**Background**
Market gardeners who grow vegetables in permanent beds still hoe and cultivate mostly by hand, because tractors are too wide and too heavy. They need an electric tool carrier that straddles one bed, runs in the paths beside it and is steered by radio by a person walking behind.

**Goals**
- Carry 50 kg of tools across a 750 mm bed. Tines reach 200 mm below the top face of their mounting and are bolted on with M10.
- Pull 740 N at the tine tips. Work 50 mm deep, and lift the tips 140 mm clear of the ground.
- Travel at 0.9 m/s or more.
- Hoe for 4 hours per charge at an average input of 350 W. The supply is 48 V, and full pull draws at most 1,100 W.
- Turn on the spot in a 2.5 m headland.

**Constraints**
- Beds lie 1.1 to 1.25 m apart, centre to centre, and the carrier must suit both. Paths are 350 mm wide. Up to 300 mm above the path, each wheel unit may be 260 mm wide when running straight.
- Crops 250 mm tall must pass under the frame.
- Tunnel doors are 1.75 m wide.
- Mass without tools: under 120 kg.
- Stop and hold on an 8 degree slope with full payload, power on or off. Two people must be able to push it away after a fault.
- Emergency stops to ISO 13850, 0.6 to 1.7 m high, within reach from either side.
- Rain, mud and wet soil.
- Twenty machines a year. It is a middle-priced product: cost matters, but not above reliability.
- The maker is a general machine builder with sheet-metal, welding, machining and assembly shops. Outside suppliers offer castings, mouldings, forgings, printing, gears, coatings and electronics.

---

**What the bed and the tine demand**

The tine sets the loads. The cross tubes lie 388 mm up, clear of the crop, and at full depth the tip is about 450 mm below them, so 740 N of draft tips the frame with some 330 N m. On a 350 mm tyre, 740 N asks each of two driven wheels for 740 / 2 x 0.175 = 65 N m, before rolling resistance.

**Two narrow modules on sliding tubes**

Four steered wheels would turn in the headland, but they need four steering drives. Two driven wheels in front and two free castors behind turn on the spot with none. The farthest corner, a trailing castor, sweeps a radius of about 1.0 m.

A welded frame would fit only one bed spacing. Instead, each wheel module has 35 mm square sleeves that slide on two 30 mm square tubes, 307 mm apart. Each module moves 127 mm inward, which gives a track of 1,046 to 1,300 mm.

The tubes are 304 stainless with 3 mm walls, because sliding sleeves would scrape off a coating. Draft loads the front tube with 332 N m / 0.307 m / 2 = 541 N at each lift arch. With 245 mm to the module's middle, that is 133 N m of vertical bending, or about 50 MPa.

**Fitting the drive beside a tyre**

A gearmotor of this power on the wheel's axis is well over 100 mm long. Beside a 100 mm tyre it would end 150 mm or more from the tyre's middle, and the path allows 130. A chain from above would run in soil and raise the battery. So the motor goes inside the wheel, on a standing 20 mm axle.

- **Motor and reducer.** A frameless motor gives 2.4 N m at 1,700 rpm. A three-stage planetary reducer of 30.2:1 makes 72 N m of that, or 65 N m at 90% efficiency. The wheel turns at 56 rpm, which is 1.03 m/s.
- **Heat.** The stator sits in an aluminium cup that fills the hub to within 0.5 mm of the turning shell. Heat crosses that thin gap.
- **Reaction.** The axle's flats bear on two 5 mm torque arms before they touch the side plates. At the 120 N m peak, 60 N m on each 14 mm flat pair gives an edge pressure near 350 MPa. That would crush mild steel, so the arms are 42CrMo4.
- **Brake.** A spring-applied 0.8 N m brake on the rotor gives 24 N m at the wheel. Together the brakes hold 2 x 24 / 0.175 = 274 N. On 8 degrees, 155 kg needs 212 N.

The centre of mass is estimated at 139 mm behind the drive axle and 382 mm high. The castors would then lift above about 30 N m a wheel of braking or reverse torque. The drivers therefore allow only 24 N m in those directions.

**Lifting the tine without tilting it**

A single swing arm would tilt the tine through the whole stroke, and vertical slides would collect soil. Two parallelograms keep the tine upright. Their links are 240 mm long, with pivots 88 mm apart, and swing from 25 degrees up to 32 down. The rail travels 240 x (sin 25 + sin 32) = 229 mm.

One actuator under each lower link does the lifting. Its lever is shortest at the top, 58 mm. Payload and carriage, 66 kg together, act there at 217 mm. Each actuator needs 647 x 217 / 58 / 2 = 1.21 kN, and about 1.27 kN with the links. With the load at the bed's edge one of them takes 2.1 kN, so the actuators give 2.5 kN. At 4 mm/s the full lift takes 25 s, and their screws lock themselves.

**Taking draft up through the posts**

Two posts hang from a 30 mm square tool tube and carry an 850 mm slotted rail. Each post passes 370 N, acting 504 mm below the tube, or 187 N m. Friction alone should not carry this.

The post clamp is a notched S355 block, and a cap closes it round the square tube. If its 13.8 mm rear wall took all the torque, it would see about 150 MPa. Bolts enter holes in the posts, so no post hangs on friction.

The rail is 5 mm S355 with 25 mm flanges. These stop 30 mm short of its ends, because full-length flanges would leave the swinging castors hardly any room at the narrowest track.

**Processes for twenty machines**

Tooling cannot pay at this volume.
- Steel plates, housings, tails and the rail are laser-cut, folded and welded where needed, and zinc-plated. Arch and head pivots are reamed in line after welding, since welding pulls them out of line.
- Links, posts and the sliding sleeves are sawn from tube.
- Hub shells are turned from aluminium and anodised.
- The control box and sensor housing are printed in nylon, with flat aluminium lids on gaskets.
- Motors, reducers, brakes, castors, actuators, batteries and drivers are bought.

**Power, leads and stopping**

Each module carries a 48 V, 20 Ah battery on its deck, and a tray under its tail with driver, contactor and converter. Together the batteries hold 1.92 kWh. Either one can feed the controls, the lift and both brakes.

The hub's 6 mm cable leaves through a 7 mm bore in the axle and is clipped along the side plate. Battery and hub plugs have opposite contacts, so they cannot be crossed.

An emergency stop stands on the outer face of each arch. Two channels, in leads apart from the trunk cables, cut the torque and set the brakes. Loss of radio also stops the machine. A tow switch on each tray frees that wheel's brake.

**Building and servicing it**

Each hub is built on its axle, then raised into the open slots of its housing with its torque arms. The tray follows from below. Arches slide onto the cross tubes first, then the modules, then the end plates. Links, actuators, tool tube, posts and rail come next, and the boxes and harness last.

Batteries slide out forward. A tyre comes off once the wheel is lowered out of its slots and the outer torque arm and rim ring are removed, while separate screws keep the hub shut. When the track is changed, the module must be jacked up and pushed at its rear sleeve, since it cocks if pushed at the hand slot.

**Check against the brief**

- **Payload 50 kg:** met, even with the load's centre at the bed's edge, where one actuator takes 1.27 + 1.84 x 375 / 810 = 2.1 kN of its 2.5 kN. Actuators of 1.5 kN would do only within about 100 mm of the middle.
- **Bed width and M10 tools:** met. The 11 mm slots span 814 mm, but for about 60 mm at each post's foot the welded ears leave no room for a nut. There a 12 mm plate, bolted on under the rail, takes tines in tapped M10 holes. They work 12 mm deeper than the others. The plate comes off where a tine must stand at its ends instead.
- **Pull 740 N:** missed as a steady pull. Rated torque gives 743 N at the tyres, and rolling resistance still comes off that; peak torque covers it only for seconds. The estimate for all-day work is 50 N m a wheel, or 570 N at the tyres. The hubs need motors with more steady torque, sized once rolling resistance is measured, and stronger reducers if it passes 2 x 80 / 0.175 - 740 = 174 N, where these reach their rated 80 N m. Full pull must then be slower to stay within 1,100 W. Grip is to be tested: with full payload the tyres need a friction of about 0.7, and with light tools nearly 1, which calls for ballast.
- **Depth and lift:** met, 61 mm deep and 167 mm clear; on the foot plates, 73 mm and 155 mm.
- **Speed:** met on the level, 1.03 m/s; descents beyond 4 degrees are to be held to half that.
- **Four hours:** met, 1,920 / 350 = 5.5 h with new batteries, and 0.8 x 1,920 / 350 = 4.4 h once they are worn to 80%. Packs of 15 Ah would give 4.1 h when new, and losing 3% of their capacity would use up the margin. The 20 Ah packs are 28 mm longer than those, not taller: at the narrowest track they have only 551 - 545 = 6 mm to spare under a stop's shelf.
- **48 V and 1,100 W:** the voltage is met. Before rolling resistance the wheels deliver 765 W at full pull and 1.03 m/s, so the drive must reach at least 70% overall at that speed; to be tested. At rated torque the present hubs draw 2 x 11 x 48 = 1,056 W, which leaves 44 W for rolling resistance and the controls. Soil takes more than that, so the controller must slow the machine at full pull, to a speed still to be worked out with the new hub drives.
- **Headland:** the space is met, about 2.0 m. Turning on soft soil is to be tested, since the reversing wheel gets only 24 N m.
- **Bed spacing:** met, 1,046 to 1,300 mm.
- **Wheel unit width:** met; the cable elbow reaches farthest, 114 mm from the middle.
- **Crop clearance:** met under the fixed frame, 327 mm below the arches' front clamp knobs. Missed under the lowered rail: with 200 mm tines working 50 mm deep, its flanges hang 125 mm above the soil, so taller crops pass only when it is raised. Question to the buyer: may tines be 250 + 25 + 50 = 325 mm long, on shorter posts? If so, the rail and the posts' feet must be rechecked, as the tine's leverage on them grows by over half.
- **Door:** met, 1,535 mm over the end screws.
- **Mass:** met on the estimate, 105 kg.
- **Slope:** holding is met. Stopping from full speed downhill with full payload would take about 1.3 m. The controller must therefore read the slope from the inertial unit and halve the speed on descents beyond 4 degrees, which would leave 1.3 / 4 = 0.3 m. This function isn't in the model yet. At 10 degrees only 4% of holding force would be left.
- **Pushing after a fault:** to be tested. With the tow switches on, only rolling and gear drag remain; with no power at all, the brakes add about 275 N.
- **Emergency stops:** height and reach are met, 648 mm to the top of the head and about 280 mm in from either side. ISO 13850 also asks at least performance level c of the stop function, which must be worked out for the whole circuit before release. On an arch's inner face a button would lie 440 mm in, behind the arch and its links.
- **Rain and mud:** seals and enclosures are provided; to be tested.
- **Cost:** not costed; this must be done with the new hub drives, before release. The hub drives are the likely burden.

The model that follows has neither the stronger hub drives nor the shorter posts for longer tines yet. Its release waits for those drives, the controller's speed limits, the stop function's performance level, the costing and the buyer's answer, and mass, slope and hub width must be rechecked with the new hub drives.

design.py (build123d, millimetres) builds the pieces and their assembly, and ends with product, the parts list, where each made piece names the folder of its shop programs. Part 1 of 4:

FILE: design.py
"""Electric tool carrier for vegetable beds: two hub-driven modules on square cross tubes, with a twin parallelogram lift."""

import math
from functools import cache

from build123d import *

# x runs along the cross tubes, y backward from the drive axles, z up from the floor.

# Stock
SHEET, PLATE, LUG_T = 3, 5, 12
BEND_R = 3
EDGE_BREAK = 0.3  # made by hand on the sheet pieces that are too long to tumble
TUBE, SLEEVE, TUBE_R = 30, 35, 4
TUBE_WALL, THICK_WALL = 2, 3  # sleeves; long tubes, links and posts
WELD_GAP = 0.2  # each side of a tube in a cut hole
CLEAR = {3: 3.4, 4: 4.5, 5: 5.5, 6: 6.6, 8: 9, 10: 11}  # clearance holes, ISO 273
PRESS = 0.02  # interference on a diameter
SLIP = 0.03  # play on a diameter

# Chassis
TRACK = 1300
TUBE_Z, FRONT_Y, REAR_Y = 388, -167, 140
FRONT_SLEEVE_L, REAR_SLEEVE_L, CLAMP_SLEEVE_L = 156, 188, 80  # waxed inside; a module is pushed along at its rear sleeve
REAR_KNOB_IN = 17  # from the rear sleeve's outer end
FRONT_TUBE_L = TRACK + FRONT_SLEEVE_L
REAR_TUBE_L = TRACK - FRONT_SLEEVE_L + 2 * REAR_SLEEVE_L
CLAMP_STUD, POST_STUD, COLLAR_BOLT, FOOT_STUD = 20, 40, 50, 60  # under the heads of the clamp screws
WELD_NUTS = {8: (14, 6.5, 0.9), 10: (17, 8, 1.15)}  # DIN 929: across flats, height, centring collar
NUT_HOLE, WELD_NUT_H = {8: 10.5, 10: 12.5}, WELD_NUTS[10][1]  # the holes that take the collars
BUMPER_L, BUMPER_W, BUMPER_H, BUMPER_DROP, BUMPER_FLOOR = 20, 52, 58, 19, 4

# Module housing
HOUSING_W, HOUSING_FRONT, HOUSING_REAR = 150, -200, 190
DECK_W, DECK_Z = 92, 434
EAVE_Z = DECK_Z - (HOUSING_W - DECK_W) / 2
SKIRT_FRONT_Z, SKIRT_REAR_Z, NOSE_R = 312, 280, 42
SILL_Z, WINDOW_RISE = TUBE_Z - SLEEVE / 2 - WELD_GAP, 5  # the sleeves' windows run this far up the chamfer
HAND_SLOT_L, HAND_SLOT_H, HAND_SLOT_AT = 170, 28, (-10, 376)
ARM_BOLTS = ((-103, 237), (-166, 297), (-187, 350))
ARM_EYE_R, ARM_END_R = 24, 8
TAIL_BOLTS, TAIL_HOLE = ((153, 311), (172, 351)), 10.5  # close holes for M10, ISO 273 fine
INSIDE_W = HOUSING_W - 2 * SHEET
CHANNEL_W = INSIDE_W - 0.6  # the tail goes in with play, which its bolts take up

# Junction box under the front of the deck, plugs and cable clips
JUNCTION, JUNCTION_Y, JUNCTION_SOCKET_X = (76, 44, 24), -172, 19  # width, length, height; its middle
JUNCTION_SCREWS = ((-30, -165), (30, -165))
PLUG_D, POWER_PLUG_D, PLUG_DEEP, PLUG_BORE = 16, 23, 8, 7  # M16 x 0.75, IEC 61076-2-106, and M23 x 1
PLUG_ELBOW, SPOUT_L, TRUNK_DROOP = 18, 26, 35  # the angled plugs: height of the cable's axis, reach, and the trunk's angle downward
TRUNK_D, LEAD_D, STOP_LEAD_D = 6.8, 6, 4.5
TUBE_CLIP_XS, CLIP_AXIS = (-30, -310), 5
HARNESS_TIE_XS = (-196, 325)
P_CLIP_W, P_CLIP_AXIS, P_CLIP_EYE, P_CLIP_T, CLIP_STUD = 15, 5.3, 13, 2, 12
LINK_LEAD_X, DECK_CLIP_YS = 26, (-55, 55)  # under the deck
HUB_LEAD_ANGLE, HUB_CLIPS_AT, BOOT_ELBOW, BOOT_LEAN = 36, (85, 170), 4, 25  # the hub's cable runs up and back along the side plate

# Battery
BATTERY_W, BATTERY_H, BATTERY_R, BATTERY_WALL = 78, 100, 9, 2
CASE_FRONT, CASE_L, BATTERY_HEAD_L, BATTERY_BASE_L = -154, 324, 60, 45
BATTERY_RAIL_W, BATTERY_RAIL_T, BATTERY_END_T = 44, 7, 3
LOCK_Y, LOCK_D, LOCK_THROW, DOCK_LEAD_Y = -12, 7, 6, 200  # the key lock's bolt, from the case's front; the dock's lead
DOCK_PLUG, RAIL_NOSE = (36, 6, 14), 22  # the dock's contact block; the rail's reach under the head
BATTERY_SCREWS = [(x, y) for y in (-100, 90) for x in (-12, 12)]
DOCK_SCREW_XS, DOCK_TAP = (-12, 12), 8  # beside the lead
BATTERY_Z = DECK_Z + BATTERY_RAIL_T + BATTERY_H / 2
CELL_D, CELL_L, CELL_ROWS, CELL_SERIES = 21, 70, 4, 13  # 21700
CELL_RUN, SPIGOT_DEEP = CELL_SERIES * (CELL_D + 1) + 2, 8

# Tail and castor
TAIL_Z, TAIL_DEPTH, TAIL_REAR = 385, 45, 505
TAIL_FRONT = REAR_Y + SLEEVE / 2  # its web butts on the rear sleeve, which sets the castor's height
TAB_FRONT, TAB_REAR, TAB_TOP, TAB_BOTTOM, TAB_R = 138, 188, 368, 295, 12
LEAD_NOTCH_W, LEAD_NOTCH_END = 60, 215  # the plugs pass through it
SPACER_D, SPACER_BORE, TAIL_ROOM = 18, 11, CHANNEL_W - 2 * SHEET
SWIVEL_Y, TRAIL, CASTOR_H = 520, 75, 300
CASTOR_PLATE, CASTOR_HOLES, CASTOR_PLATE_T = (110, 140), (80, 105), 4
CASTOR_D, CASTOR_W, CASTOR_BEAD, CASTOR_FLANGE, CASTOR_RIM_W, CASTOR_AXLE = 260, 85, 100, 136, 66, 12
RACE_D, RACE_H, FORK_GAP, FORK_T = 80, 18, 98, 4
GUSSET_X, WEB_YS, WEB_H = 25, (420, TAIL_REAR - PLATE), TAIL_DEPTH - SHEET  # the webs' front faces

# Tray that closes the tail from below and carries the power electrics
TRAY_GAP = 1  # over its end walls, so that it seats on its posts alone
TRAY_Y, TRAY_Z, TRAY_L, TRAY_W, TRAY_DEPTH = 345, TAIL_Z - TAIL_DEPTH, 146, TAIL_ROOM - 0.6, WEB_H - TRAY_GAP
TRAY_POSTS, TRAY_POST_D, TRAY_TAP = ((0, -20), (0, 50)), 12, 14  # from the tray's middle, as all on it
UNITS = {"driver": ((36, 18), (58, 100, 36)), "contactor": ((-36, -12), (56, 40, 28)), "converter": ((-36, 41), (56, 54, 26))}  # middle and size
UNIT_SCREW_IN, UNIT_TAP, STUD_X, STUD_R, STUD_H = 10, 8, 15, 6, 8
SOCKET_PITCH, SOCKET_Z, SOCKET_L, SOCKET_THREAD, SOCKET_HOLE, SOCKET_NUT_T = 39, 23, 10, 20, 20.3, 3  # three sockets in the front wall, a finger apart
TOW_AT, TOW_BUSH = (0, -46), 12

# Stop station on a shelf on each arch
STOP_OUT, STOP_Y, STOP_Z = 45, 188, 556  # its head stands 650 high, ISO 13850
STOP_BOX, STOP_BASE_H, STOP_BOX_H, STOP_WALL, STOP_FIXING = 68, 27, 53, 2.5, ((-20, -27), (20, 27))
STOP_HEAD_D, STOP_RISE, STOP_TRAVEL = 40, 39, 5
STOP_PLUG, STOP_PLUG_AT, STOP_PLUG_SLOPE = (26, 12, 8), (-136, 463), 47

# Drive wheel; along its axle, 0 is the tyre's middle and the cable leaves at the negative end
TYRE_D, TYRE_W, CARCASS_D, LUGS, LUG_W, LUG_SWEEP = 350, 100, 324, 15, 16, 46
AXLE_Z = TYRE_D / 2
BEAD_D, RIM_W, FLANGE_D, FLANGE_T = 152, 70, 176, 5  # 6 inch rim: the drum and both covers' flanges, between two rim rings
BEAD_GRIP, BEAD_SQUEEZE = 3.5, 2.5  # the drum stretches the tyre, and each rim ring squeezes it
AXLE_D, AXLE_END, AXLE_THREAD, AXLE_PITCH, AXLE_RELIEF_D = 20, 104, 14, 1.5, 11.6
AXLE_SHOULDER = INSIDE_W / 2 - PLATE
AXLE_NECK, AXLE_RELIEF_END, AXLE_FLATS, AXLE_FLAT_L = HOUSING_W / 2 - 0.5, 78, 14, 10
ARM_PLAY, DROPOUT_PLAY = 0.25, 0.35  # across the flats, which bear on the torque arms before the side plates
# Inside the hub
HUB_ROOM = 46  # to each cover's inner face
DRUM_BORE, COVER_BORE, COVER_T, SPIGOT_L, BOSS_D, BOSS_END, LIP_D = 128, 120.1, 5, 5, 50, 66.5, 24
CORD, CORD_SEAT_D, CORD_SEAT_DEEP = 1.5, 132, 1.15  # O-rings between drum and covers
RIM_PCD, RING_PCD, HUB_SCREWS, RIM_TAP, RING_TAP = 140, 112, 6, 12, 10
COVER_SCREWS, COVER_TAP, BEAD_LEAD_D = 3, 9, 148  # these keep the hub shut while the rim rings are off
RING_TURN = 180 / HUB_SCREWS  # the reducer's screws and the covers' lie between the rim's
WHEEL_BEARING, ROTOR_BEARING, SEAL = (20, 42, 12), (20, 32, 7), (20, 35, 7)
JOURNAL_D = AXLE_D - SLIP  # ground, and g6 once plated: the standing inner rings slide on
SHIM_D, SHIM_T = 28, 0.5  # DIN 988; its thickness is picked to leave the hub 0.1 of end play
COLLAR_D, COLLAR_AT, COLLAR_END, CUP_SEAT_D, CUP_SEAT_END = 30, SHIM_T - HUB_ROOM, -36, 22, -26
UNDERCUT_D, UNDERCUT_W = 19.6, 2  # where the grinding wheel runs out
UNDERCUTS = (CUP_SEAT_END, COLLAR_AT - UNDERCUT_W)
CABLE_BORE, CABLE_DEEP, CABLE_EXIT = 7, 68, -41
KEY_W, KEY_L, KEY_DEPTH, KEY_AT = 6, 20, 3.5, 35.5  # DIN 6885
HEAT_GAP = 0.5  # the stator's heat crosses this gap from the cup to drum, cover and reducer
CUP_D, CUP_BACK, CUP_RIM, CUP_RECESS_D = DRUM_BORE - 2 * HEAT_GAP, HEAT_GAP - HUB_ROOM, RIM_W / 2 - SPIGOT_L - HEAT_GAP, 100
CUP_FLOOR, CUP_END, CUP_RELIEF_D, CUP_CABLE_R, CUP_CABLE_HOLE = -28, 8, 97, 43, 8
STATOR_D, STATOR_BORE, STACK_AT, STACK_L, WINDING_H, AIR_GAP, ROTOR_BORE = 100, 75, -9, 15, 6, 0.6, 62
BRAKE_D, BRAKE_BORE, BRAKE_L, BRAKE_DISC_AT = 72, 44, 16, -18
BRAKE_PCD, BRAKE_SCREWS, BRAKE_SCREW_TURN, BRAKE_TAP = 60, 3, 60, 8
ROTOR_SLEEVE_D, ROTOR_SLEEVE_BORE, ROTOR_SLEEVE_END = 38, 29, 17
ROTOR_SEAT_AT, ROTOR_STOP_AT, ROTOR_STOP_D, ROTOR_STOP_T = -6, 8, 66, 2
SLEEVE_FLAT, SLEEVE_FLATS = 18, ((CUP_SEAT_END, -14), (11, ROTOR_SLEEVE_END))  # from the axis, and along it
BEARING_SPACER_D, BEARING_SPACER_BORE = 23.5, 20.2
BEARING_SPACER_L = ROTOR_SLEEVE_END - CUP_SEAT_END - 2 * ROTOR_BEARING[2]
REDUCER_D, REDUCER_AT, SUN_D, PLANET_D, MESH = 120, 14, 47, 27, 0.6  # module 1: pitch diameters are tooth counts; drawn without teeth, MESH smaller
REDUCER_BORE, STAGES, CARRIER_D = SUN_D + 2 * PLANET_D, ((16.5, 21.5), (24.5, 31), (34, 42)), 92  # each stage's teeth, along the axle
RATIO = round((1 + REDUCER_BORE / SUN_D) ** len(STAGES) - 1, 1)  # the last carrier stands and the ring turns

# Lift
ARCH_X, ARCH_GAP = 405, 60
PIVOT_Y, PIVOT_Z, PIVOT_PITCH = 95, 600, 88
LINK_L, LINK_W, LINK_H, LINK_END = 240, 50, 25, 15
LINK_ANGLE, LINK_LOW = 25, -32  # raised, and lowered
PIN_D, PIVOT_TUBE_D, BUSH_D, BUSH_L, BUSH_FLANGE_D, BUSH_FLANGE_T = 10, 16, 12, 10, 18, 1
PIVOT_TUBE_L, PIVOT_HOLE = ARCH_GAP - 2 * BUSH_FLANGE_T - 0.8, PIVOT_TUBE_D + 0.1
ARCH_W = ARCH_GAP + 2 * PLATE
FOOT_Z = TUBE_Z - 25
ARCH_CORNERS = ((-192, FOOT_Z, 6), (-140, FOOT_Z, 6), (-140, 383, 10), (145, 648, 58), (145, 414, 4), (114, 414, 6), (114, FOOT_Z, 6), (212, FOOT_Z, 10), (222, 535, 150), (97, 717, 18), (-192, 408, 10))
HEAD_CORNERS = ((-16, -14, 20), (11, -55, 8), (66, -55, 4), (66, -3, 30), (18, 104, 15), (-16, 104, 15))  # from the lower pivot
TOOL_TUBE_AT, TOOL_TUBE_L = (39, -30), 900  # from the lower pivot
U_BOLT_X, U_BOLT_W, U_BOLT_L, U_BOLT_THREAD, SEAT_H = 17, TUBE + 1, 60, 25, 60  # two U-bolts draw the tube onto each head's seat
ANCHOR = (-118, 430)  # the actuator's rear eye
EYE_R, EYE_W, EYE_SLOT = 13, 25, LUG_T + 1
LUG_PIN, LUG_FRONT, LUG_REAR, LUG_BAR, LUG_BOLTS, LUG_TAP = (146, -55), 128, 208, 18, (162, 195), 17  # along and across the lower link
LUG_SLEEVE_D, LUG_SLEEVE_BORE = 10, 6.4
CLIP_GROOVE_D, CLIP_T = 8, 1  # DIN 6799
CLIP_X = ARCH_GAP / 2 - 0.5 - CLIP_T
RETRACTED, STROKE, ROD_D, BARREL_D, LIFT_MOTOR_D, LIFT_MOTOR_OFF, GEARBOX_AT, GEARBOX_H = 311, 100, 25, 36, 38, 40, 18, 32  # the actuator's end switches end the lift's range

# Posts and tool rail
POST_X, POST_W, POST_DEEP, POST_L = 250, 30, 60, 325
COLLAR_W, COLLAR_DEEP, COLLAR_WALL, COLLAR_R, COLLAR_L, COLLAR_RISE = 40, 70, 4, 6, 55, 26  # its top over the tool tube's middle
COLLAR_SCREW_ZS, COLLAR_SCREW_L = (9, 46), 8  # set screws press the post onto the collar's rear wall
POST_HOLES, POST_PITCH = 2, 20  # heights at which the collar's bolt enters the post
JAW_BAR, JAW_FRONT, JAW_GAP, JAW_ROOT_R, JAW_SLIT = (60, 45), 16, TUBE + 0.2, 2, 1  # the post's split clamp: bar, front wall, notch, and what stays open under the cap
CAP_SCREW_X, CAP_TAP, KNOB_TAP, KNOB_SPACER = 11, 15, 19, 12
RAIL_L, RAIL_W, RAIL_DEPTH, RAIL_GAP = 850, 100, 25, 5
RAIL_T, RAIL_BEND_R = PLATE, 8
RAIL_TONGUE, RAIL_END_R = 30, 20  # the flanges stop short and the ends are rounded, so that the castors pass at the narrowest track
RAIL_SLOT_L, RAIL_SLOT_PITCH, RAIL_SLOTS = 64, 75, 11
EAR_W, EAR_H, EAR_BOLT, EAR_KNOB, EAR_GAP = 56, 84, 22, 64, POST_W + 0.6
FOOT_SLEEVE_D, FOOT_SLEEVE_BORE, FOOT_PLAY = 12, 9, 0.1
FOOT_PLATE, FOOT_PLATE_BOLTS, FOOT_PLATE_TINES = (110, 40), (-45, 45), (-25, 0, 25)  # under the rail; its holes, from the post's middle

# Control box and sensor housing
BOX_X, BOX_W, BOX_NOSE_W, BOX_FRONT, BOX_STEP, BOX_REAR, BOX_TOP = 145, 146, 120, -48, 17, 127, 40  # from the front tube's middle
SENSOR_X, SENSOR_L, SENSOR_W, SENSOR_FOOT, SENSOR_FLOOR, SENSOR_TOP = -58, 175, 64, 6, 23, 43  # from the tool tube's middle
POD_L, POD_W, POD_H, POD_Z, POD_WALL = 64, 52, 24, 32, 3
TIE_XS, TIE_W, TIE_T, TIE_BRIDGE, NOTCH_W, VENT_X = (-54, 14), 4.8, 1.2, 17.5, 24, 62
WALL, FLOOR, LID_T, CORNER_R, SCREW_IN = 6, 3, 3, 6, 5.2
CORNER_CUT = 13  # wall and gasket cut across each corner, so that the lid's screws lie outside the seal
SADDLE_Z, SADDLE_W = -TUBE / 2 + 1, TUBE + 0.6  # the straps draw the tube into the saddle
GROOVE_W, GROOVE_DEEP, GASKET_W, GASKET_T = 3.4, 2, 3, 3
STRAP_PITCH, STRAP_W, STRAP_X = 46, 16, 45
PILOT, PILOT_DEEP, LID_PILOT_DEEP, INSERT_D, INSERT_L = 2.3, 9, 11.5, 5, 8
GLAND_D, GLAND_PITCH, GLAND_HOLE, GLAND_Z = 12, 1.5, 12.3, 26
GLAND_NUT, GLAND_NUT_T = 15, 3  # across flats; it lies in a pocket in the wall
BOX_GLAND_XS, TRUNK_GLAND_Y, STOP_GLAND_Y, SENSOR_GLAND_X, SENSOR_GLAND_Z = (0, 28), 100, 56, 0, 32
CAMERA_Z, START_X = 15, 36
SPLITTER_Y, SPLITTER_Z, SPLITTER_L = -76, 10, 56
ANTENNA_AT, ANTENNA_H, COAX_AT, COAX_HOLE = (35, 39), 175, (-45, 32), 6
BOARD_L, BOARD_W, BOARD_T, BOARD_HOLES, BOARD_Y, BOARD_Z = 116, 78, 1.6, (106, 68), 76, -4
PLUGS = {"left": (-50, 4), "right": (50, 4), "left stop": (-49, -20), "right stop": (49, -20), "satellite": (2.5, 32), "inertial": (28, 32), "camera": (23, -34), "start": (40.25, -34)}  # from the board's middle
RADIO_AT = (-6, -28)  # its coax socket
RECEIVER_L, RECEIVER_W, RECEIVER_HOLES, RECEIVER_X, RECEIVER_Z = 70, 36, 60, 32, 27


def along_link(along, across=0, angle=LINK_ANGLE):
    """Where a point of the lower link lies in y and z."""
    turn = math.radians(angle)
    return PIVOT_Y + along * math.cos(turn) - across * math.sin(turn), PIVOT_Z + along * math.sin(turn) + across * math.cos(turn)


DOCK_Y = CASE_FRONT + CASE_L + BATTERY_END_T
HEAD_Y, HEAD_Z = along_link(LINK_L)
TOOL_Y, TOOL_Z = HEAD_Y + TOOL_TUBE_AT[0], HEAD_Z + TOOL_TUBE_AT[1]
ROD_EYE, LOW_EYE = along_link(*LUG_PIN), along_link(*LUG_PIN, LINK_LOW)
EXTENDED = math.dist(ANCHOR, ROD_EYE)
LIFT_STROKE = EXTENDED - math.dist(ANCHOR, LOW_EYE)
ACTUATOR_ANGLE = math.degrees(math.atan2(ROD_EYE[1] - ANCHOR[1], ROD_EYE[0] - ANCHOR[0]))
ACTUATOR_SWING = math.degrees(math.atan2(LOW_EYE[1] - ANCHOR[1], LOW_EYE[0] - ANCHOR[0])) - ACTUATOR_ANGLE
JAW_FACE, JAW_FOOT = -JAW_GAP / 2 - JAW_FRONT, TUBE / 2 - JAW_SLIT - JAW_BAR[1]  # from the tool tube's middle
KNOB_AT, CAP_SCREWS = (0, JAW_FACE + JAW_FRONT / 2), [(s * CAP_SCREW_X, (JAW_GAP / 2 + JAW_FACE + JAW_BAR[0]) / 2) for s in (-1, 1)]
COLLAR_Y, POST_Y = TOOL_Y + JAW_FACE - COLLAR_DEEP / 2, TOOL_Y + JAW_FACE - COLLAR_WALL - POST_DEEP / 2
SEAT_HOLES = [(s * U_BOLT_X, t * (U_BOLT_W + 8) / 2) for s in (-1, 1) for t in (-1, 1)]
UNIT_SCREWS = [(x, y + s * (size[1] / 2 - UNIT_SCREW_IN)) for (x, y), size in UNITS.values() for s in (-1, 1)]
POST_Z = TOOL_Z + COLLAR_RISE - POST_L
RAIL_Z = POST_Z - RAIL_GAP
TRACK_TRAVEL = TRACK / 2 - FRONT_SLEEVE_L / 2 - ARCH_X - CLAMP_SLEEVE_L / 2
BOX_CORNERS = ((-BOX_NOSE_W / 2, BOX_FRONT), (BOX_NOSE_W / 2, BOX_FRONT), (BOX_NOSE_W / 2, BOX_STEP), (BOX_W / 2, BOX_STEP), (BOX_W / 2, BOX_REAR), (-BOX_W / 2, BOX_REAR), (-BOX_W / 2, BOX_STEP), (-BOX_NOSE_W / 2, BOX_STEP))
SENSOR_CORNERS = ((-SENSOR_L / 2, -SENSOR_W / 2), (SENSOR_L / 2, -SENSOR_W / 2), (SENSOR_L / 2, SENSOR_W / 2), (-SENSOR_L / 2, SENSOR_W / 2))
BOX_SCREWS = [(s * (w / 2 - SCREW_IN), y) for w, y in ((BOX_NOSE_W, BOX_FRONT + SCREW_IN), (BOX_W, BOX_STEP + SCREW_IN), (BOX_W, BOX_REAR - SCREW_IN)) for s in (-1, 1)]
SENSOR_SCREWS = [(s * (SENSOR_L / 2 - SCREW_IN), t * (SENSOR_W / 2 - SCREW_IN)) for s in (-1, 1) for t in (-1, 1)]
BOARD_SCREWS = [(s * BOARD_HOLES[0] / 2, BOARD_Y + t * BOARD_HOLES[1] / 2) for s in (-1, 1) for t in (-1, 1)]
RECEIVER_SCREWS = [(RECEIVER_X + s * RECEIVER_HOLES / 2, 0) for s in (-1, 1)]
STRAP_SCREWS = [(s * STRAP_X, t * STRAP_PITCH / 2) for s in (-1, 1) for t in (-1, 1)]
UP, DOWN = (Align.CENTER, Align.CENTER, Align.MIN), (Align.CENTER, Align.CENTER, Align.MAX)
X, Y, Z = Vector(1, 0, 0), Vector(0, 1, 0), Vector(0, 0, 1)


def facing(point, way):
    """A place whose z axis points that way."""
    way = Vector(way)
    return Plane(Vector(point), x_dir=Y if abs(way.X) > 0.5 else X, z_dir=way).location


BOX_GLANDS = [facing((x, BOX_REAR, GLAND_Z), Y) for x in BOX_GLAND_XS] + [facing((s * BOX_W / 2, y, GLAND_Z), s * X) for s in (-1, 1) for y in (TRUNK_GLAND_Y, STOP_GLAND_Y)]
JUNCTION_SOCKETS = [facing((s * JUNCTION_SOCKET_X, -JUNCTION[1] / 2, -JUNCTION[2] / 2), -Y) for s in (-1, 1)]
TRAY_SOCKETS = [facing((n * SOCKET_PITCH, -TRAY_L / 2, SOCKET_Z), -Y) for n in (-1, 1, 0)]  # battery, hub, link
STOP_GLAND = facing((0, -STOP_BOX / 2, STOP_BASE_H / 2), -Y)
CAMERA_AT, START_AT = [facing((x, BOX_FRONT, CAMERA_Z), -Y) for x in (0, START_X)]
SENSOR_GLAND, SENSOR_VENT = [facing((x, -SENSOR_W / 2, SENSOR_GLAND_Z), -Y) for x in (SENSOR_GLAND_X, VENT_X)]


# Sketches that several pieces share


def outline(*corners):
    """A closed outline; a corner's third number is its radius."""
    with BuildSketch() as sketch:
        area = sum(a[0] * b[1] - a[1] * b[0] for a, b in zip(corners, corners[1:] + corners[:1]))
        Polygon(*[c[:2] for c in (corners if area > 0 else corners[::-1])], align=None)
        for x, y, radius in (c for c in corners if len(c) > 2 and c[2]):
            fillet(sketch.vertices().sort_by_distance((x, y, 0))[0], radius)
    return sketch.sketch


def turned(*profile):
    """Half a section for a revolve about z, from (diameter, z) corners."""
    return Plane.XZ * outline(*[(d / 2, *rest) for d, *rest in profile])


def channel_section(width, top, depth, thick=SHEET, radius=BEND_R):
    """Folded sheet, open downward."""
    half, foot = width / 2, top - depth
    return outline((-half, foot), (-half, top, radius + thick), (half, top, radius + thick), (half, foot), (half - thick, foot), (half - thick, top - thick, radius), (thick - half, top - thick, radius), (thick - half, foot))


def tube_section(width, height, wall=TUBE_WALL, radius=TUBE_R):
    with BuildSketch() as section:
        RectangleRounded(width, height, radius)
        RectangleRounded(width - 2 * wall, height - 2 * wall, radius - wall, mode=Mode.SUBTRACT)
    return section.sketch


def cut_edges(part, thickness):
    """The square edges that the laser leaves on both sides of a sheet, but for those of round holes."""
    normals = {}
    for face in part.faces():
        for edge in face.edges():
            if not edge.is_closed and abs(edge.length - thickness) > 0.01:
                normals.setdefault(edge, []).append(face.normal_at(edge @ 0.5))
    return ShapeList(edge for edge, sides in normals.items() if abs(sides[0].dot(sides[-1])) < 0.5)


def tangent(point, centre, radius, side):
    """Where a line from the point touches the circle."""
    turn = math.atan2(point[1] - centre[1], point[0] - centre[0]) + side * math.acos(radius / math.dist(point, centre))
    return centre[0] + radius * math.cos(turn), centre[1] + radius * math.sin(turn)


def turns(corners):
    """Each corner with the ways in and out."""
    for a, b, c in zip(corners[-1:] + corners[:-1], corners, corners[1:] + corners[:1]):
        yield Vector(b), (Vector(b) - Vector(a)).normalized(), (Vector(c) - Vector(b)).normalized()


def inset(corners, by):
    """The plan of a printed box, set in from its outside."""
    moved = []
    for corner, come, go in turns(corners):
        spot = corner + Z.cross(come + go) * by / (1 + come.dot(go))
        moved.append((spot.X, spot.Y, CORNER_R - by if come.cross(go).Z > 0 else 2 + by))
    return outline(*moved)


def wall_line(corners, by):
    """The same plan with its outer corners cut across."""
    spots = []
    for corner, come, go in turns(corners):
        if come.cross(go).Z > 0:
            spots += [corner - come * CORNER_CUT, corner + go * CORNER_CUT]
        else:
            spots += [corner]
    return inset(tuple(dict.fromkeys((spot.X, spot.Y) for spot in spots)), by)


def band(corners, width):
    """A strip along the middle of a box's wall."""
    return wall_line(corners, (WALL - width) / 2) - wall_line(corners, (WALL + width) / 2)


# Module


def housing_side():
    """A side plate in y and z, up to the deck."""
    front, rear, axle = (HOUSING_FRONT, SKIRT_FRONT_Z), (HOUSING_REAR, SKIRT_REAR_Z), (0, AXLE_Z)
    with BuildSketch() as side:
        add(outline((HOUSING_FRONT, DECK_Z), (*front, 10), tangent(front, axle, NOSE_R, 1), tangent(rear, axle, NOSE_R, -1), (*rear, 30), (HOUSING_REAR, DECK_Z)))
        with Locations(axle):
            Circle(NOSE_R)
        with BuildSketch(mode=Mode.PRIVATE) as dropout:  # open slot for the axle's flats
            with Locations(axle):
                Circle(AXLE_D / 2 + 0.1)
                Rectangle(AXLE_D, 2 * NOSE_R, align=(Align.CENTER, Align.MAX))
                Rectangle(AXLE_FLATS + DROPOUT_PLAY, 4 * NOSE_R, mode=Mode.INTERSECT)
        add(dropout.sketch, mode=Mode.SUBTRACT)
        with Locations(HAND_SLOT_AT):
            RectangleRounded(HAND_SLOT_L, HAND_SLOT_H, 8, mode=Mode.SUBTRACT)
        for spots, diameter in ((ARM_BOLTS, CLEAR[5]), (TAIL_BOLTS, TAIL_HOLE)):
            with Locations(*spots):
                Circle(diameter / 2, mode=Mode.SUBTRACT)
    return side.sketch


def make_housing_right():  # two halves, butt-welded under the battery
    half, deck, mitre, outer = HOUSING_W / 2, DECK_W / 2, SHEET * math.tan(math.radians(22.5)), BEND_R + SHEET
    section = outline((0, DECK_Z), (deck, DECK_Z, outer), (half, EAVE_Z, outer), (half, 0), (half - SHEET, 0), (half - SHEET, EAVE_Z - mitre, BEND_R), (deck - mitre, DECK_Z - SHEET, BEND_R), (0, DECK_Z - SHEET))
    rise = WINDOW_RISE * math.sqrt(0.5)
    window = outline((half + 10, SILL_Z), (half - rise + 10, EAVE_Z + rise + 10), (half - rise - 10, EAVE_Z + rise - 10), (half - 10, SILL_Z))
    with BuildPart() as housing:
        extrude(Plane.XZ * section, amount=HOUSING_REAR - HOUSING_FRONT, both=True)
        extrude(Plane.YZ * housing_side(), amount=HOUSING_W, both=True, mode=Mode.INTERSECT)
        chamfer([edge for edge in cut_edges(housing.part, SHEET) if edge.center().X > SHEET and abs(edge.center().Y) > AXLE_D / 2], EDGE_BREAK)  # all but the seam and the axle's slot
        for y in (FRONT_Y, REAR_Y):  # windows for the sleeves
            extrude(Plane.XZ.offset(-y) * window, amount=SLEEVE / 2 + WELD_GAP, both=True, mode=Mode.SUBTRACT)
        for spots, size in ((BATTERY_SCREWS, 5), (JUNCTION_SCREWS, 4)):
            with Locations(*[(x, y, DECK_Z) for x, y in spots if x > 0]):
                Hole(CLEAR[size] / 2, SHEET)
    return housing.part


def make_housing_left():
    with BuildPart() as housing:
        add(make_housing_right())
        mirror(about=Plane.YZ, mode=Mode.REPLACE)
    return housing.part


def make_torque_arm():
    bolts = low, knee, top = [Vector(y, z - AXLE_Z) for y, z in ARM_BOLTS]
    corners = [(bolt.X + y, bolt.Y + z, radius) for bolt, y, z, radius in ((low, -7, -8, 30), (knee, -9, -5, 30), (top, -13, 6, ARM_END_R), (top, 6, 14, ARM_END_R), (knee, 11, 8, 30))]
    with BuildPart() as arm:
        with BuildSketch():
            Circle(ARM_EYE_R)
            add(outline((0, 0), (-8, -ARM_EYE_R + 4), *corners, (8, ARM_EYE_R - 4)))
            with BuildSketch(mode=Mode.SUBTRACT):
                Circle(AXLE_D / 2 + 0.1)
                Rectangle(AXLE_FLATS + ARM_PLAY, 2 * AXLE_D, mode=Mode.INTERSECT)
            with Locations(*bolts):
                Circle(5 / 2, mode=Mode.SUBTRACT)  # tapped M5
        extrude(amount=PLATE)
    return arm.part


def tray_side():
    """An end wall in x and z, with its corners eased for the tail's bends."""
    return outline((-TRAY_W / 2, 0), (TRAY_W / 2, 0), (TRAY_W / 2, TRAY_DEPTH, BEND_R + 1), (-TRAY_W / 2, TRAY_DEPTH, BEND_R + 1))


def tray_holes():
    with BuildSketch() as holes:
        for spots, diameter in ((TRAY_POSTS, CLEAR[6]), (UNIT_SCREWS, CLEAR[4]), ([TOW_AT], TOW_BUSH + 0.3)):
            with Locations(*spots):
                Circle(diameter / 2)
    return holes.sketch


def make_tray():
    with BuildPart() as tray:
        extrude(Plane.YZ * Rot(0, 0, 180) * channel_section(TRAY_L, 0, TRAY_DEPTH), amount=TRAY_W / 2, both=True)
        extrude(Plane.XZ * tray_side(), amount=TRAY_L, both=True, mode=Mode.INTERSECT)
        extrude(tray_holes(), amount=SHEET, mode=Mode.SUBTRACT)
        with Locations(*TRAY_SOCKETS):
            Hole(SOCKET_HOLE / 2, SHEET)
    return tray.part


def make_tray_post():
    with BuildPart() as post:
        Cylinder(TRAY_POST_D / 2, WEB_H - SHEET, align=UP)
        with Locations(facing((0, 0, 0), -Z)):
            Hole(6 / 2, TRAY_TAP)  # tapped M6
            Hole(5 / 2, TRAY_TAP + 3)
    return post.part


def tail_side():
    foot = TAIL_Z - TAIL_DEPTH
    with BuildSketch() as side:
        add(outline((TAIL_FRONT, TAIL_Z), (TAIL_FRONT, TAB_TOP, TUBE_R), (TAB_FRONT, TAB_TOP, 5), (TAB_FRONT, TAB_BOTTOM, 5), (TAB_REAR, TAB_BOTTOM, 5), (TAB_REAR, foot, TAB_R), (TAIL_REAR, foot), (TAIL_REAR, TAIL_Z)))
        with Locations(*TAIL_BOLTS):
            Circle(TAIL_HOLE / 2, mode=Mode.SUBTRACT)
    return side.sketch


def lead_notch():
    """In the tail's web, in y and x."""
    half = LEAD_NOTCH_W / 2
    return outline((TAB_FRONT, -half), (LEAD_NOTCH_END, -half, TAB_R), (LEAD_NOTCH_END, half, TAB_R), (TAB_FRONT, half))


def make_tail():
    with BuildPart() as tail:
        extrude(Plane.XZ * channel_section(CHANNEL_W, TAIL_Z, TAIL_Z - TAB_BOTTOM), amount=TAIL_REAR, both=True)
        extrude(Plane.YZ * tail_side(), amount=INSIDE_W, both=True, mode=Mode.INTERSECT)
        extrude(Plane.YX.offset(-TAIL_Z) * lead_notch(), amount=SHEET, both=True, mode=Mode.SUBTRACT)
        chamfer(cut_edges(tail.part, SHEET), EDGE_BREAK)
    return tail.part


def make_castor_gusset():  # between the two webs, and down to the seat
    top, toe = TAIL_Z - SHEET - CASTOR_H - PLATE, CASTOR_PLATE[1] / 2 - 5
    front, rear, knee = WEB_YS[0] + PLATE - SWIVEL_Y, WEB_YS[1] - SWIVEL_Y, top - WEB_H
    with BuildPart() as gusset:
        extrude(outline((-toe, 0), (toe, 0), (toe, 10, 3), (rear + 4 * PLATE, knee, 10), (rear, knee), (rear, top), (front, top), (front, knee, 5), (-toe, 7, 3)), amount=PLATE)
    return gusset.part


def make_castor_web():  # across the tail; the rear one closes its end
    half, mitre = TAIL_ROOM / 2 - WELD_GAP, BEND_R
    with BuildPart() as web:
        extrude(outline((mitre - half, 0), (half - mitre, 0), (half, -mitre), (half, -WEB_H), (-half, -WEB_H), (-half, -mitre)), amount=PLATE)
    return web.part


def make_castor_seat():
    with BuildPart() as seat:
        with BuildSketch():
            RectangleRounded(*CASTOR_PLATE, 10)
            with GridLocations(*CASTOR_HOLES, 2, 2):
                Circle(CLEAR[10] / 2, mode=Mode.SUBTRACT)
        extrude(amount=PLATE)
    return seat.part


def make_tail_spacer():
    with BuildPart() as spacer:
        Cylinder(SPACER_D / 2, TAIL_ROOM, align=UP)
        Hole(SPACER_BORE / 2)
    return spacer.part


# Hub drive


def axle_profile(stock=0):
    """From the outer end to the collar, and from the inner end to the collar; stock is left on the journals' diameter."""
    journal, seat = JOURNAL_D + stock, CUP_SEAT_D + 2 * PRESS  # the cup's seat is knurled
    end = [(AXLE_THREAD - 2.4, AXLE_END), (AXLE_THREAD, AXLE_END - 1.2), (AXLE_THREAD, AXLE_RELIEF_END), (AXLE_RELIEF_D, AXLE_RELIEF_END), (AXLE_RELIEF_D, AXLE_NECK), (JOURNAL_D - 1, AXLE_NECK), (journal, AXLE_NECK - 1 - stock)]
    outer = [*end, (journal, CUP_SEAT_END), (seat - 0.6, CUP_SEAT_END), (seat, CUP_SEAT_END - 0.3), (seat, COLLAR_END), (COLLAR_D, COLLAR_END)]
    inner = [*[(d, -z) for d, z in end], (journal, COLLAR_AT), (COLLAR_D - 2, COLLAR_AT), (COLLAR_D, COLLAR_AT + 1)]
    return outer, inner


def make_axle():
    outer, inner = axle_profile()
    with BuildPart() as axle:
        revolve(turned((0, AXLE_END), *outer, *inner[::-1], (0, -AXLE_END)), Axis.Z)
        for z in UNDERCUTS:
            add(make_ring(UNDERCUT_D, COLLAR_D, UNDERCUT_W, z), mode=Mode.SUBTRACT)
        for end in (-1, 1):  # flats for the torque arms
            with Locations(*[(0, s * (AXLE_FLATS + AXLE_D) / 2, end * (AXLE_SHOULDER + AXLE_FLAT_L / 2)) for s in (-1, 1)]):
                Box(2 * AXLE_D, AXLE_D, AXLE_FLAT_L, mode=Mode.SUBTRACT)
        for s in (-1, 1):  # keyseats
            with BuildSketch(Plane((0, s * (AXLE_D / 2 - KEY_DEPTH), KEY_AT), x_dir=Z, z_dir=s * Y)):
                SlotOverall(KEY_L, KEY_W)
            extrude(amount=KEY_W, mode=Mode.SUBTRACT)
        with Locations((0, 0, -AXLE_END)):  # cable way
            Cylinder(CABLE_BORE / 2, CABLE_DEEP, align=UP, mode=Mode.SUBTRACT)
        with Locations(facing((0, 0, CABLE_EXIT), X)):
            Cylinder(CABLE_BORE / 2, COLLAR_D, align=UP, mode=Mode.SUBTRACT)
    return axle.part


def drum_profile():
    half = RIM_W / 2
    floor = half - CORD_SEAT_DEEP
    mouth = [(CORD_SEAT_D, half), (CORD_SEAT_D, floor), (DRUM_BORE + 0.6, floor), (DRUM_BORE, floor - 0.3)]
    return [(BEAD_D - 2, half), (BEAD_D, half - 1), (BEAD_D, 1 - half), (BEAD_D - 2, -half)], [*[(d, -z) for d, z in mouth], *mouth[::-1]]


def make_hub_drum():
    half = RIM_W / 2
    with BuildPart() as drum:
        revolve(turned(*sum(drum_profile(), [])), Axis.Z)
        for s in (-1, 1):
            with Locations(facing((0, 0, s * half), s * Z)):
                with PolarLocations(RIM_PCD / 2, HUB_SCREWS):
                    Hole(5 / 2, RIM_TAP)  # tapped M5
                    Hole(4.2 / 2, RIM_TAP + 3)
                with PolarLocations(RIM_PCD / 2, COVER_SCREWS, RING_TURN):
                    Hole(4 / 2, COVER_TAP)  # tapped M4
                    Hole(3.3 / 2, COVER_TAP + 3)
    return drum.part


def cover_profile():
    rim, face, seal = RIM_W / 2, HUB_ROOM + COVER_T, HUB_ROOM + WHEEL_BEARING[2]
    spigot, seat = DRUM_BORE - 2 * SLIP, WHEEL_BEARING[1] - PRESS  # N7
    outside = [(LIP_D, BOSS_END), (BOSS_D - 2, BOSS_END), (BOSS_D, BOSS_END - 1), (BOSS_D, face + 3), (BOSS_D + 6, face), (DRUM_BORE - 4, face), (DRUM_BORE, face - 2), (DRUM_BORE, rim + FLANGE_T), (BEAD_LEAD_D, rim + FLANGE_T), (BEAD_D, rim + 2)]
    flange = [(BEAD_D, rim + 0.5), (BEAD_D - 1, rim), (spigot, rim), (spigot, rim - SPIGOT_L + 0.5), (spigot - 1, rim - SPIGOT_L)]
    inside = [(COVER_BORE + 1, rim - SPIGOT_L), (COVER_BORE, rim - SPIGOT_L + 0.5), (COVER_BORE, HUB_ROOM), (seat + 1, HUB_ROOM), (seat, HUB_ROOM + 0.5), (seat, seal), (SEAL[1] + 1, seal), (SEAL[1], seal + 0.5), (SEAL[1], seal + SEAL[2] + 0.3), (LIP_D, seal + SEAL[2] + 0.3)]
    return outside, flange, inside


def make_inner_cover():
    with BuildPart() as cover:
        revolve(turned(*sum(cover_profile(), [])), Axis.Z)
        with Locations((0, 0, RIM_W / 2 + FLANGE_T)):
            with PolarLocations(RIM_PCD / 2, HUB_SCREWS):
                Hole(CLEAR[5] / 2, FLANGE_T)
            with PolarLocations(RIM_PCD / 2, COVER_SCREWS, RING_TURN):
                Hole(CLEAR[4] / 2, FLANGE_T)
    return cover.part


def make_drive_cover():
    with BuildPart() as cover:
        add(make_inner_cover())
        with Locations((0, 0, HUB_ROOM + COVER_T)):
            with PolarLocations(RING_PCD / 2, HUB_SCREWS, RING_TURN):
                Hole(CLEAR[5] / 2, COVER_T)
    return cover.part


def make_rim_ring():  # it comes off for a change of tyre
    with BuildPart() as ring:
        with BuildSketch():
            Circle(FLANGE_D / 2)
            Circle(DRUM_BORE / 2 + 0.2, mode=Mode.SUBTRACT)
            with PolarLocations(RIM_PCD / 2, HUB_SCREWS):
                Circle(CLEAR[5] / 2, mode=Mode.SUBTRACT)
            with PolarLocations(RIM_PCD / 2 - 5, COVER_SCREWS, RING_TURN):
                SlotCenterToCenter(10, 8.5, mode=Mode.SUBTRACT)  # round the heads of the cover's screws
        extrude(amount=FLANGE_T)
    return ring.part


def cup_profile():
    """The outside from the back, the bore from the mouth, and the recess for the leads."""
    nose, skirt, seat = COVER_BORE - 2 * HEAT_GAP, REDUCER_D + 2 * HEAT_GAP, STATOR_D + 0.05  # the seat has room for the adhesive
    outside = [(nose - 2, CUP_BACK), (nose, CUP_BACK + 1), (nose, -CUP_RIM), (CUP_D - 2, -CUP_RIM), (CUP_D, 1 - CUP_RIM), (CUP_D, CUP_RIM - 0.5), (CUP_D - 1, CUP_RIM)]
    bore = [(skirt + 1, CUP_RIM), (skirt, CUP_RIM - 0.5), (skirt, CUP_END), (seat + 1, CUP_END), (seat, CUP_END - 0.5), (seat, STACK_AT), (CUP_RELIEF_D, STACK_AT), (CUP_RELIEF_D, CUP_FLOOR), (CUP_SEAT_D, CUP_FLOOR)]
    recess = [(CUP_SEAT_D, COLLAR_END + 0.5), (CUP_SEAT_D + 1, COLLAR_END), (CUP_RECESS_D, COLLAR_END), (CUP_RECESS_D, CUP_BACK + 0.5), (CUP_RECESS_D + 1, CUP_BACK)]
    return outside, bore, recess


def make_stator_cup():
    with BuildPart() as cup:
        revolve(turned(*sum(cup_profile(), [])), Axis.Z)
        with Locations((0, 0, CUP_FLOOR)):
            with PolarLocations(BRAKE_PCD / 2, BRAKE_SCREWS, BRAKE_SCREW_TURN):
                Hole(CLEAR[4] / 2, CUP_FLOOR - COLLAR_END)
            with Locations((CUP_CABLE_R, 0)):
                Hole(CUP_CABLE_HOLE / 2, CUP_FLOOR - COLLAR_END)
    return cup.part


def rotor_sleeve_profile():
    start, end, hub, seat, wide = CUP_SEAT_END, ROTOR_SLEEVE_END, ROTOR_SLEEVE_D - SLIP, ROTOR_BEARING[1] - PRESS / 2, ROTOR_BEARING[2]  # a light press for the thin rings, M6
    ring, stop = ROTOR_BORE - SLIP, ROTOR_STOP_AT + ROTOR_STOP_T
    outside = [(hub - 1, start), (hub, start + 0.5), (hub, ROTOR_SEAT_AT), (ring - 1, ROTOR_SEAT_AT), (ring, ROTOR_SEAT_AT + 0.5), (ring, ROTOR_STOP_AT), (ROTOR_STOP_D, ROTOR_STOP_AT), (ROTOR_STOP_D, stop), (hub, stop), (hub, end - 0.5), (hub - 1, end)]
    inside = [(seat + 1, end), (seat, end - 0.5), (seat, end - wide), (ROTOR_SLEEVE_BORE, end - wide), (ROTOR_SLEEVE_BORE, start + wide), (seat, start + wide), (seat, start + 0.5), (seat + 1, start)]
    return outside, inside


def make_rotor_sleeve():
    with BuildPart() as sleeve:
        revolve(turned(*sum(rotor_sleeve_profile(), [])), Axis.Z)
        for start, end in SLEEVE_FLATS:  # they drive the brake's disc and the sun
            with Locations((0, SLEEVE_FLAT - SLIP, start)):
                Box(ROTOR_SLEEVE_D, ROTOR_SLEEVE_D, end - start, align=(Align.CENTER, Align.MIN, Align.MIN), mode=Mode.SUBTRACT)
    return sleeve.part


def make_ring(bore, outside, length, at=0):
    with BuildPart() as ring:
        with Locations((0, 0, at)):
            Cylinder(outside / 2, length, align=UP)
            Cylinder(bore / 2, length, align=UP, mode=Mode.SUBTRACT)
    return ring.part


def make_bearing_spacer():
    return make_ring(BEARING_SPACER_BORE, BEARING_SPACER_D, BEARING_SPACER_L)


# Tubes


def make_square_tube(length):
    with BuildPart() as tube:
        extrude(Plane.YZ * tube_section(TUBE, TUBE, THICK_WALL), amount=length / 2, both=True)
    return tube.part


def make_front_tube():
    return make_square_tube(FRONT_TUBE_L)


def make_rear_tube():
    return make_square_tube(REAR_TUBE_L)


def make_tool_tube():
    return make_square_tube(TOOL_TUBE_L)


def make_sleeve(length, screw_x=0):
    """Along x, with the weld nut's hole on top."""
    with BuildPart() as sleeve:
        extrude(Plane.YZ * tube_section(SLEEVE, SLEEVE), amount=length / 2, both=True)
        with Locations((screw_x, 0, SLEEVE / 2)):
            Hole(NUT_HOLE[10] / 2, TUBE_WALL)
    return sleeve.part


def make_front_sleeve():
    return make_sleeve(FRONT_SLEEVE_L)


def make_rear_sleeve():
    return make_sleeve(REAR_SLEEVE_L, REAR_SLEEVE_L / 2 - REAR_KNOB_IN)


def make_clamp_sleeve():
    return make_sleeve(CLAMP_SLEEVE_L)


def make_post_sleeve():
    """The lower jaw of the post's split clamp; its origin is the tool tube's middle."""
    with BuildPart() as jaw:
        with Locations((0, JAW_FACE, JAW_FOOT)):
            Box(COLLAR_W, *JAW_BAR, align=(Align.CENTER, Align.MIN, Align.MIN))
        with BuildSketch(Plane.YZ):
            with Locations((0, TUBE / 2)):
                RectangleRounded(JAW_GAP, 2 * TUBE, JAW_ROOT_R)
        extrude(amount=COLLAR_W, both=True, mode=Mode.SUBTRACT)
        for spots, size, core, deep in (([KNOB_AT], 8, 6.8, KNOB_TAP), (CAP_SCREWS, 6, 5, CAP_TAP)):  # tapped
            with Locations(*[(x, y, TUBE / 2 - JAW_SLIT) for x, y in spots]):
                Hole(size / 2, deep)
                Hole(core / 2, deep + 4)
    return jaw.part


def make_post_cap():
    """Two screws hold its heel, and the knob draws it down on the tube."""
    with BuildPart() as cap:
        with BuildSketch():
            with Locations((0, JAW_FACE + JAW_BAR[0] / 2)):
                RectangleRounded(COLLAR_W, JAW_BAR[0] - 1, 3)
            for spots, size in (([KNOB_AT], 8), (CAP_SCREWS, 6)):
                with Locations(*spots):
                    Circle(CLEAR[size] / 2, mode=Mode.SUBTRACT)
        extrude(amount=LUG_T)
    return cap.part


def make_stop_plate():
    with BuildPart() as plate:
        with BuildSketch():
            RectangleRounded(SLEEVE, SLEEVE, TUBE_R)
            Circle(CLEAR[8] / 2, mode=Mode.SUBTRACT)
        extrude(amount=SHEET)
    return plate.part


def make_corner_bumper():
    with BuildPart() as bumper:
        with BuildSketch():
            with Locations((0, BUMPER_H / 2 - BUMPER_DROP)):
                RectangleRounded(BUMPER_W, BUMPER_H, 4)
        extrude(amount=BUMPER_L)
        fillet(bumper.edges().group_by(Axis.Z)[-1], 2)
        with Locations((0, BUMPER_H - BUMPER_DROP - 12)):
            Box(BUMPER_W - 8, 16, BUMPER_L - 4, align=UP, mode=Mode.SUBTRACT)  # hollow from behind
        with Locations((0, 0, BUMPER_L)):
            CounterBoreHole(CLEAR[8] / 2, 25 / 2, BUMPER_L - BUMPER_FLOOR)
    return bumper.part


# Lift


def arch_side():
    with BuildSketch() as side:
        add(outline(*ARCH_CORNERS))
        with Locations((FRONT_Y, TUBE_Z), (REAR_Y, TUBE_Z)):
            RectangleRounded(SLEEVE + 2 * WELD_GAP, SLEEVE + 2 * WELD_GAP, TUBE_R, mode=Mode.SUBTRACT)
        with Locations((PIVOT_Y, PIVOT_Z), (PIVOT_Y, PIVOT_Z + PIVOT_PITCH), ANCHOR):
            Circle(PIN_D / 2, mode=Mode.SUBTRACT)
    return side.sketch


def make_arch_plate():
    with BuildPart() as plate:
        extrude(arch_side(), amount=PLATE)
        chamfer([edge for face in plate.faces().filter_by(Plane.XY) for edge in face.outer_wire().edges()], EDGE_BREAK)
    return plate.part


def make_head_plate():
    with BuildPart() as plate:
        with BuildSketch():
            add(outline(*HEAD_CORNERS))
            with Locations(TOOL_TUBE_AT):
                RectangleRounded(U_BOLT_W, U_BOLT_W, TUBE_R, mode=Mode.SUBTRACT)
            with Locations((0, 0), (0, PIVOT_PITCH)):
                Circle(PIN_D / 2, mode=Mode.SUBTRACT)
        extrude(amount=PLATE)
    return plate.part


def make_head_seat():  # between the head's plates, behind the tool tube
    with BuildPart() as seat:
        with BuildSketch():
            Rectangle(ARCH_GAP, SEAT_H)
            with Locations(*SEAT_HOLES):
                Circle(CLEAR[8] / 2, mode=Mode.SUBTRACT)
        extrude(amount=LUG_T)
    return seat.part


def make_stop_shelf():
    half = STOP_BOX / 2
    with BuildPart() as shelf:
        with BuildSketch():
            add(outline((STOP_OUT, -half, 12), (STOP_OUT, half, 12), (-half, half, 5), (-half, -half, 5)))  # it is turned round for the right arch
            with Locations(*STOP_FIXING):
                Circle(4 / 2, mode=Mode.SUBTRACT)  # tapped M4
        extrude(amount=PLATE)
    return shelf.part

def make_anchor_lug():
    """A saddle on the arch's front sleeve; its origin is the sleeve's middle."""
    eye, seat, foot = (ANCHOR[0] - FRONT_Y, ANCHOR[1] - TUBE_Z), SLEEVE / 2, TUBE_R - SLEEVE / 2
    back = seat + LUG_T
    with BuildPart() as lug:
        with BuildSketch():
            add(outline((-back, foot), (-seat - WELD_GAP, foot), (-seat - WELD_GAP, seat, 2), (seat + WELD_GAP, seat, 2), (seat + WELD_GAP, foot), (back, foot), tangent((back, foot), eye, EYE_R, 1), tangent((-back, back - 4), eye, EYE_R, -1), (-back, back - 4, 10)))
            with Locations(eye):
                Circle(EYE_R)
                Circle(PIN_D / 2, mode=Mode.SUBTRACT)
        extrude(amount=LUG_T)
    return lug.part


def make_lift_lug():
    """Under the lower link: x along it from its front pivot, y across."""
    top = -LINK_H / 2
    heel = (LUG_BOLTS[1] - 10, top - LUG_BAR)
    with BuildPart() as lug:
        with BuildSketch():
            add(outline((LUG_FRONT, top), tangent((LUG_FRONT, top), LUG_PIN, EYE_R, 1), tangent(heel, LUG_PIN, EYE_R, -1), (*heel, 3), (LUG_REAR, top - LUG_BAR, 5), (LUG_REAR, top)))
            with Locations(LUG_PIN):
                Circle(EYE_R)
                Circle(BUSH_D / 2, mode=Mode.SUBTRACT)
        extrude(amount=LUG_T)
        with Locations(facing((LUG_BOLTS[0], top, LUG_T / 2), Y)):
            Hole(6 / 2, LUG_TAP)  # tapped M6
            Hole(5 / 2, LUG_TAP + 3)
        with Locations(facing((LUG_BOLTS[1], top, LUG_T / 2), Y)):
            Hole(6 / 2, LUG_BAR)
    return lug.part


def make_upper_link():
    with BuildPart() as link:
        extrude(Plane.XZ.offset(LINK_END) * tube_section(LINK_W, LINK_H, THICK_WALL), amount=-LINK_L - 2 * LINK_END)
        with Locations(*[facing((0, y, 0), X) for y in (0, LINK_L)]):
            Cylinder(PIVOT_HOLE / 2, LINK_W, mode=Mode.SUBTRACT)
    return link.part


def make_lower_link():
    with BuildPart() as link:
        add(make_upper_link())
        with Locations(*[(0, y, LINK_H / 2) for y in LUG_BOLTS]):
            Hole(CLEAR[6] / 2, LINK_H)
            Hole(LUG_SLEEVE_D / 2 + 0.1, THICK_WALL)
    return link.part


def make_lug_sleeve():  # takes the lug's bolt down to the link's lower wall
    return make_ring(LUG_SLEEVE_BORE, LUG_SLEEVE_D, LINK_H - THICK_WALL)


def make_pivot_tube():
    with BuildPart() as tube:
        Cylinder(PIVOT_TUBE_D / 2, PIVOT_TUBE_L)
        Hole(BUSH_D / 2)
        chamfer(tube.edges().filter_by(GeomType.CIRCLE), 0.3)
    return tube.part


def make_anchor_pin():
    with BuildPart() as pin:
        Cylinder((PIN_D - SLIP) / 2, ARCH_W)
        chamfer(pin.edges().filter_by(GeomType.CIRCLE), 0.5)
        for z in (CLIP_X, -CLIP_X - CLIP_T - 0.05):
            add(make_ring(CLIP_GROOVE_D, 2 * PIN_D, CLIP_T + 0.05, z), mode=Mode.SUBTRACT)
    return pin.part


def make_post_collar():
    with BuildPart() as collar:
        extrude(tube_section(COLLAR_W, COLLAR_DEEP, COLLAR_WALL, COLLAR_R), amount=COLLAR_L)
        with Locations(facing((-COLLAR_W / 2, POST_Y - COLLAR_Y, COLLAR_L / 2), -X)):
            Hole(NUT_HOLE[10] / 2, COLLAR_WALL)
        with Locations(*[facing((0, -COLLAR_DEEP / 2, z), -Y) for z in COLLAR_SCREW_ZS]):
            Hole(8 / 2, COLLAR_WALL)  # tapped M8
    return collar.part


def make_post():
    with BuildPart() as post:
        extrude(tube_section(POST_W, POST_DEEP, THICK_WALL), amount=POST_L)
        with Locations(facing((POST_W / 2, 0, EAR_BOLT - RAIL_GAP), X)):
            Hole((FOOT_SLEEVE_D + FOOT_PLAY) / 2, POST_W)
        # the knob's stud and the collar's bolt each pass through one wall and bear on the other
        with Locations(facing((POST_W / 2, 0, EAR_KNOB - RAIL_GAP), X)):
            Hole((8 + FOOT_PLAY) / 2, THICK_WALL)
        with Locations(*[facing((-POST_W / 2, 0, POST_L - COLLAR_L / 2 - n * POST_PITCH), -X) for n in range(POST_HOLES)]):
            Hole(CLEAR[10] / 2, THICK_WALL)
    return post.part


def make_foot_sleeve():  # the foot's bolt clamps the ears on it
    return make_ring(FOOT_SLEEVE_BORE, FOOT_SLEEVE_D, EAR_GAP)


def rail_slots():
    with BuildSketch() as slots:
        with GridLocations(RAIL_SLOT_PITCH, 0, RAIL_SLOTS, 1):
            SlotOverall(RAIL_SLOT_L, CLEAR[10])
    return slots.sketch


def rail_side():
    half = RAIL_L / 2 - RAIL_TONGUE
    return outline((-half, 0), (-half, -RAIL_DEPTH, 8), (half, -RAIL_DEPTH, 8), (half, 0))


def rail_web():
    """The flat between the bends, out to both ends."""
    with BuildSketch() as web:
        RectangleRounded(RAIL_L, RAIL_W - 2 * (RAIL_BEND_R + RAIL_T), RAIL_END_R)
    return web.sketch


def make_tool_rail():  # its S355 is the cold-forming grade S355MC, EN 10149-2
    with BuildPart() as web:
        extrude(rail_web(), amount=-RAIL_T)
        chamfer(cut_edges(web.part, RAIL_T), EDGE_BREAK)
    with BuildPart() as rail:
        extrude(Plane.YZ * channel_section(RAIL_W, 0, RAIL_DEPTH, RAIL_T, RAIL_BEND_R), amount=RAIL_L / 2, both=True)
        extrude(Plane.XZ * rail_side(), amount=RAIL_W, both=True, mode=Mode.INTERSECT)
        chamfer(cut_edges(rail.part, RAIL_T), EDGE_BREAK)
        add(web.part)
        extrude(rail_slots(), amount=-RAIL_T, mode=Mode.SUBTRACT)
        chamfer([edge for face in rail.faces().filter_by(Plane.XY) for slot in face.inner_wires() for edge in slot.edges()], EDGE_BREAK)
    return rail.part


def make_foot_ear():
    with BuildPart() as ear:
        with BuildSketch():
            add(outline((-EAR_W / 2, 0), (EAR_W / 2, 0), (EAR_W / 2, EAR_H, 15), (-EAR_W / 2, EAR_H, 15)))
            for z, diameter in ((EAR_BOLT, FOOT_SLEEVE_BORE), (EAR_KNOB, NUT_HOLE[8])):
                with Locations((0, z)):
                    Circle(diameter / 2, mode=Mode.SUBTRACT)
        extrude(amount=PLATE)
    return ear.part


def make_foot_plate():  # takes tines where the ears leave no room for their nuts
    with BuildPart() as plate:
        with BuildSketch():
            RectangleRounded(*FOOT_PLATE, 5)
            for xs, size in ((FOOT_PLATE_BOLTS, 8), (FOOT_PLATE_TINES, 10)):  # tapped
                with Locations(*[(x, 0) for x in xs]):
                    Circle(size / 2, mode=Mode.SUBTRACT)
        extrude(amount=-LUG_T)
    return plate.part


# Printed boxes; each has its origin in the middle of the tube that it sits on


def box_shell(corners, bottom, floor, top, lid_screws):
    """Walls, floor, gasket groove and the holes for the lid's screws."""
    with BuildPart() as box:
        extrude(Pos(0, 0, bottom) * inset(corners, 0), amount=top - bottom)
        extrude(Pos(0, 0, floor) * wall_line(corners, WALL), amount=top - floor, mode=Mode.SUBTRACT)
        with Locations(*[(x, y, top) for x, y in lid_screws]):
            Hole(PILOT / 2, LID_PILOT_DEEP)
        extrude(Pos(0, 0, top) * band(corners, GROOVE_W), amount=-GROOVE_DEEP, mode=Mode.SUBTRACT)
    return box.part


def gland_seat():
    """The hole for a gland, and the pocket that keeps its nut from turning."""
    with BuildPart() as seat:
        Cylinder(GLAND_HOLE / 2, WALL, align=DOWN)
        with BuildSketch(Plane.XY.offset(-WALL)):
            RegularPolygon(GLAND_NUT / 2 + 0.2, 6, major_radius=False)
        extrude(amount=GLAND_NUT_T)
    return seat.part
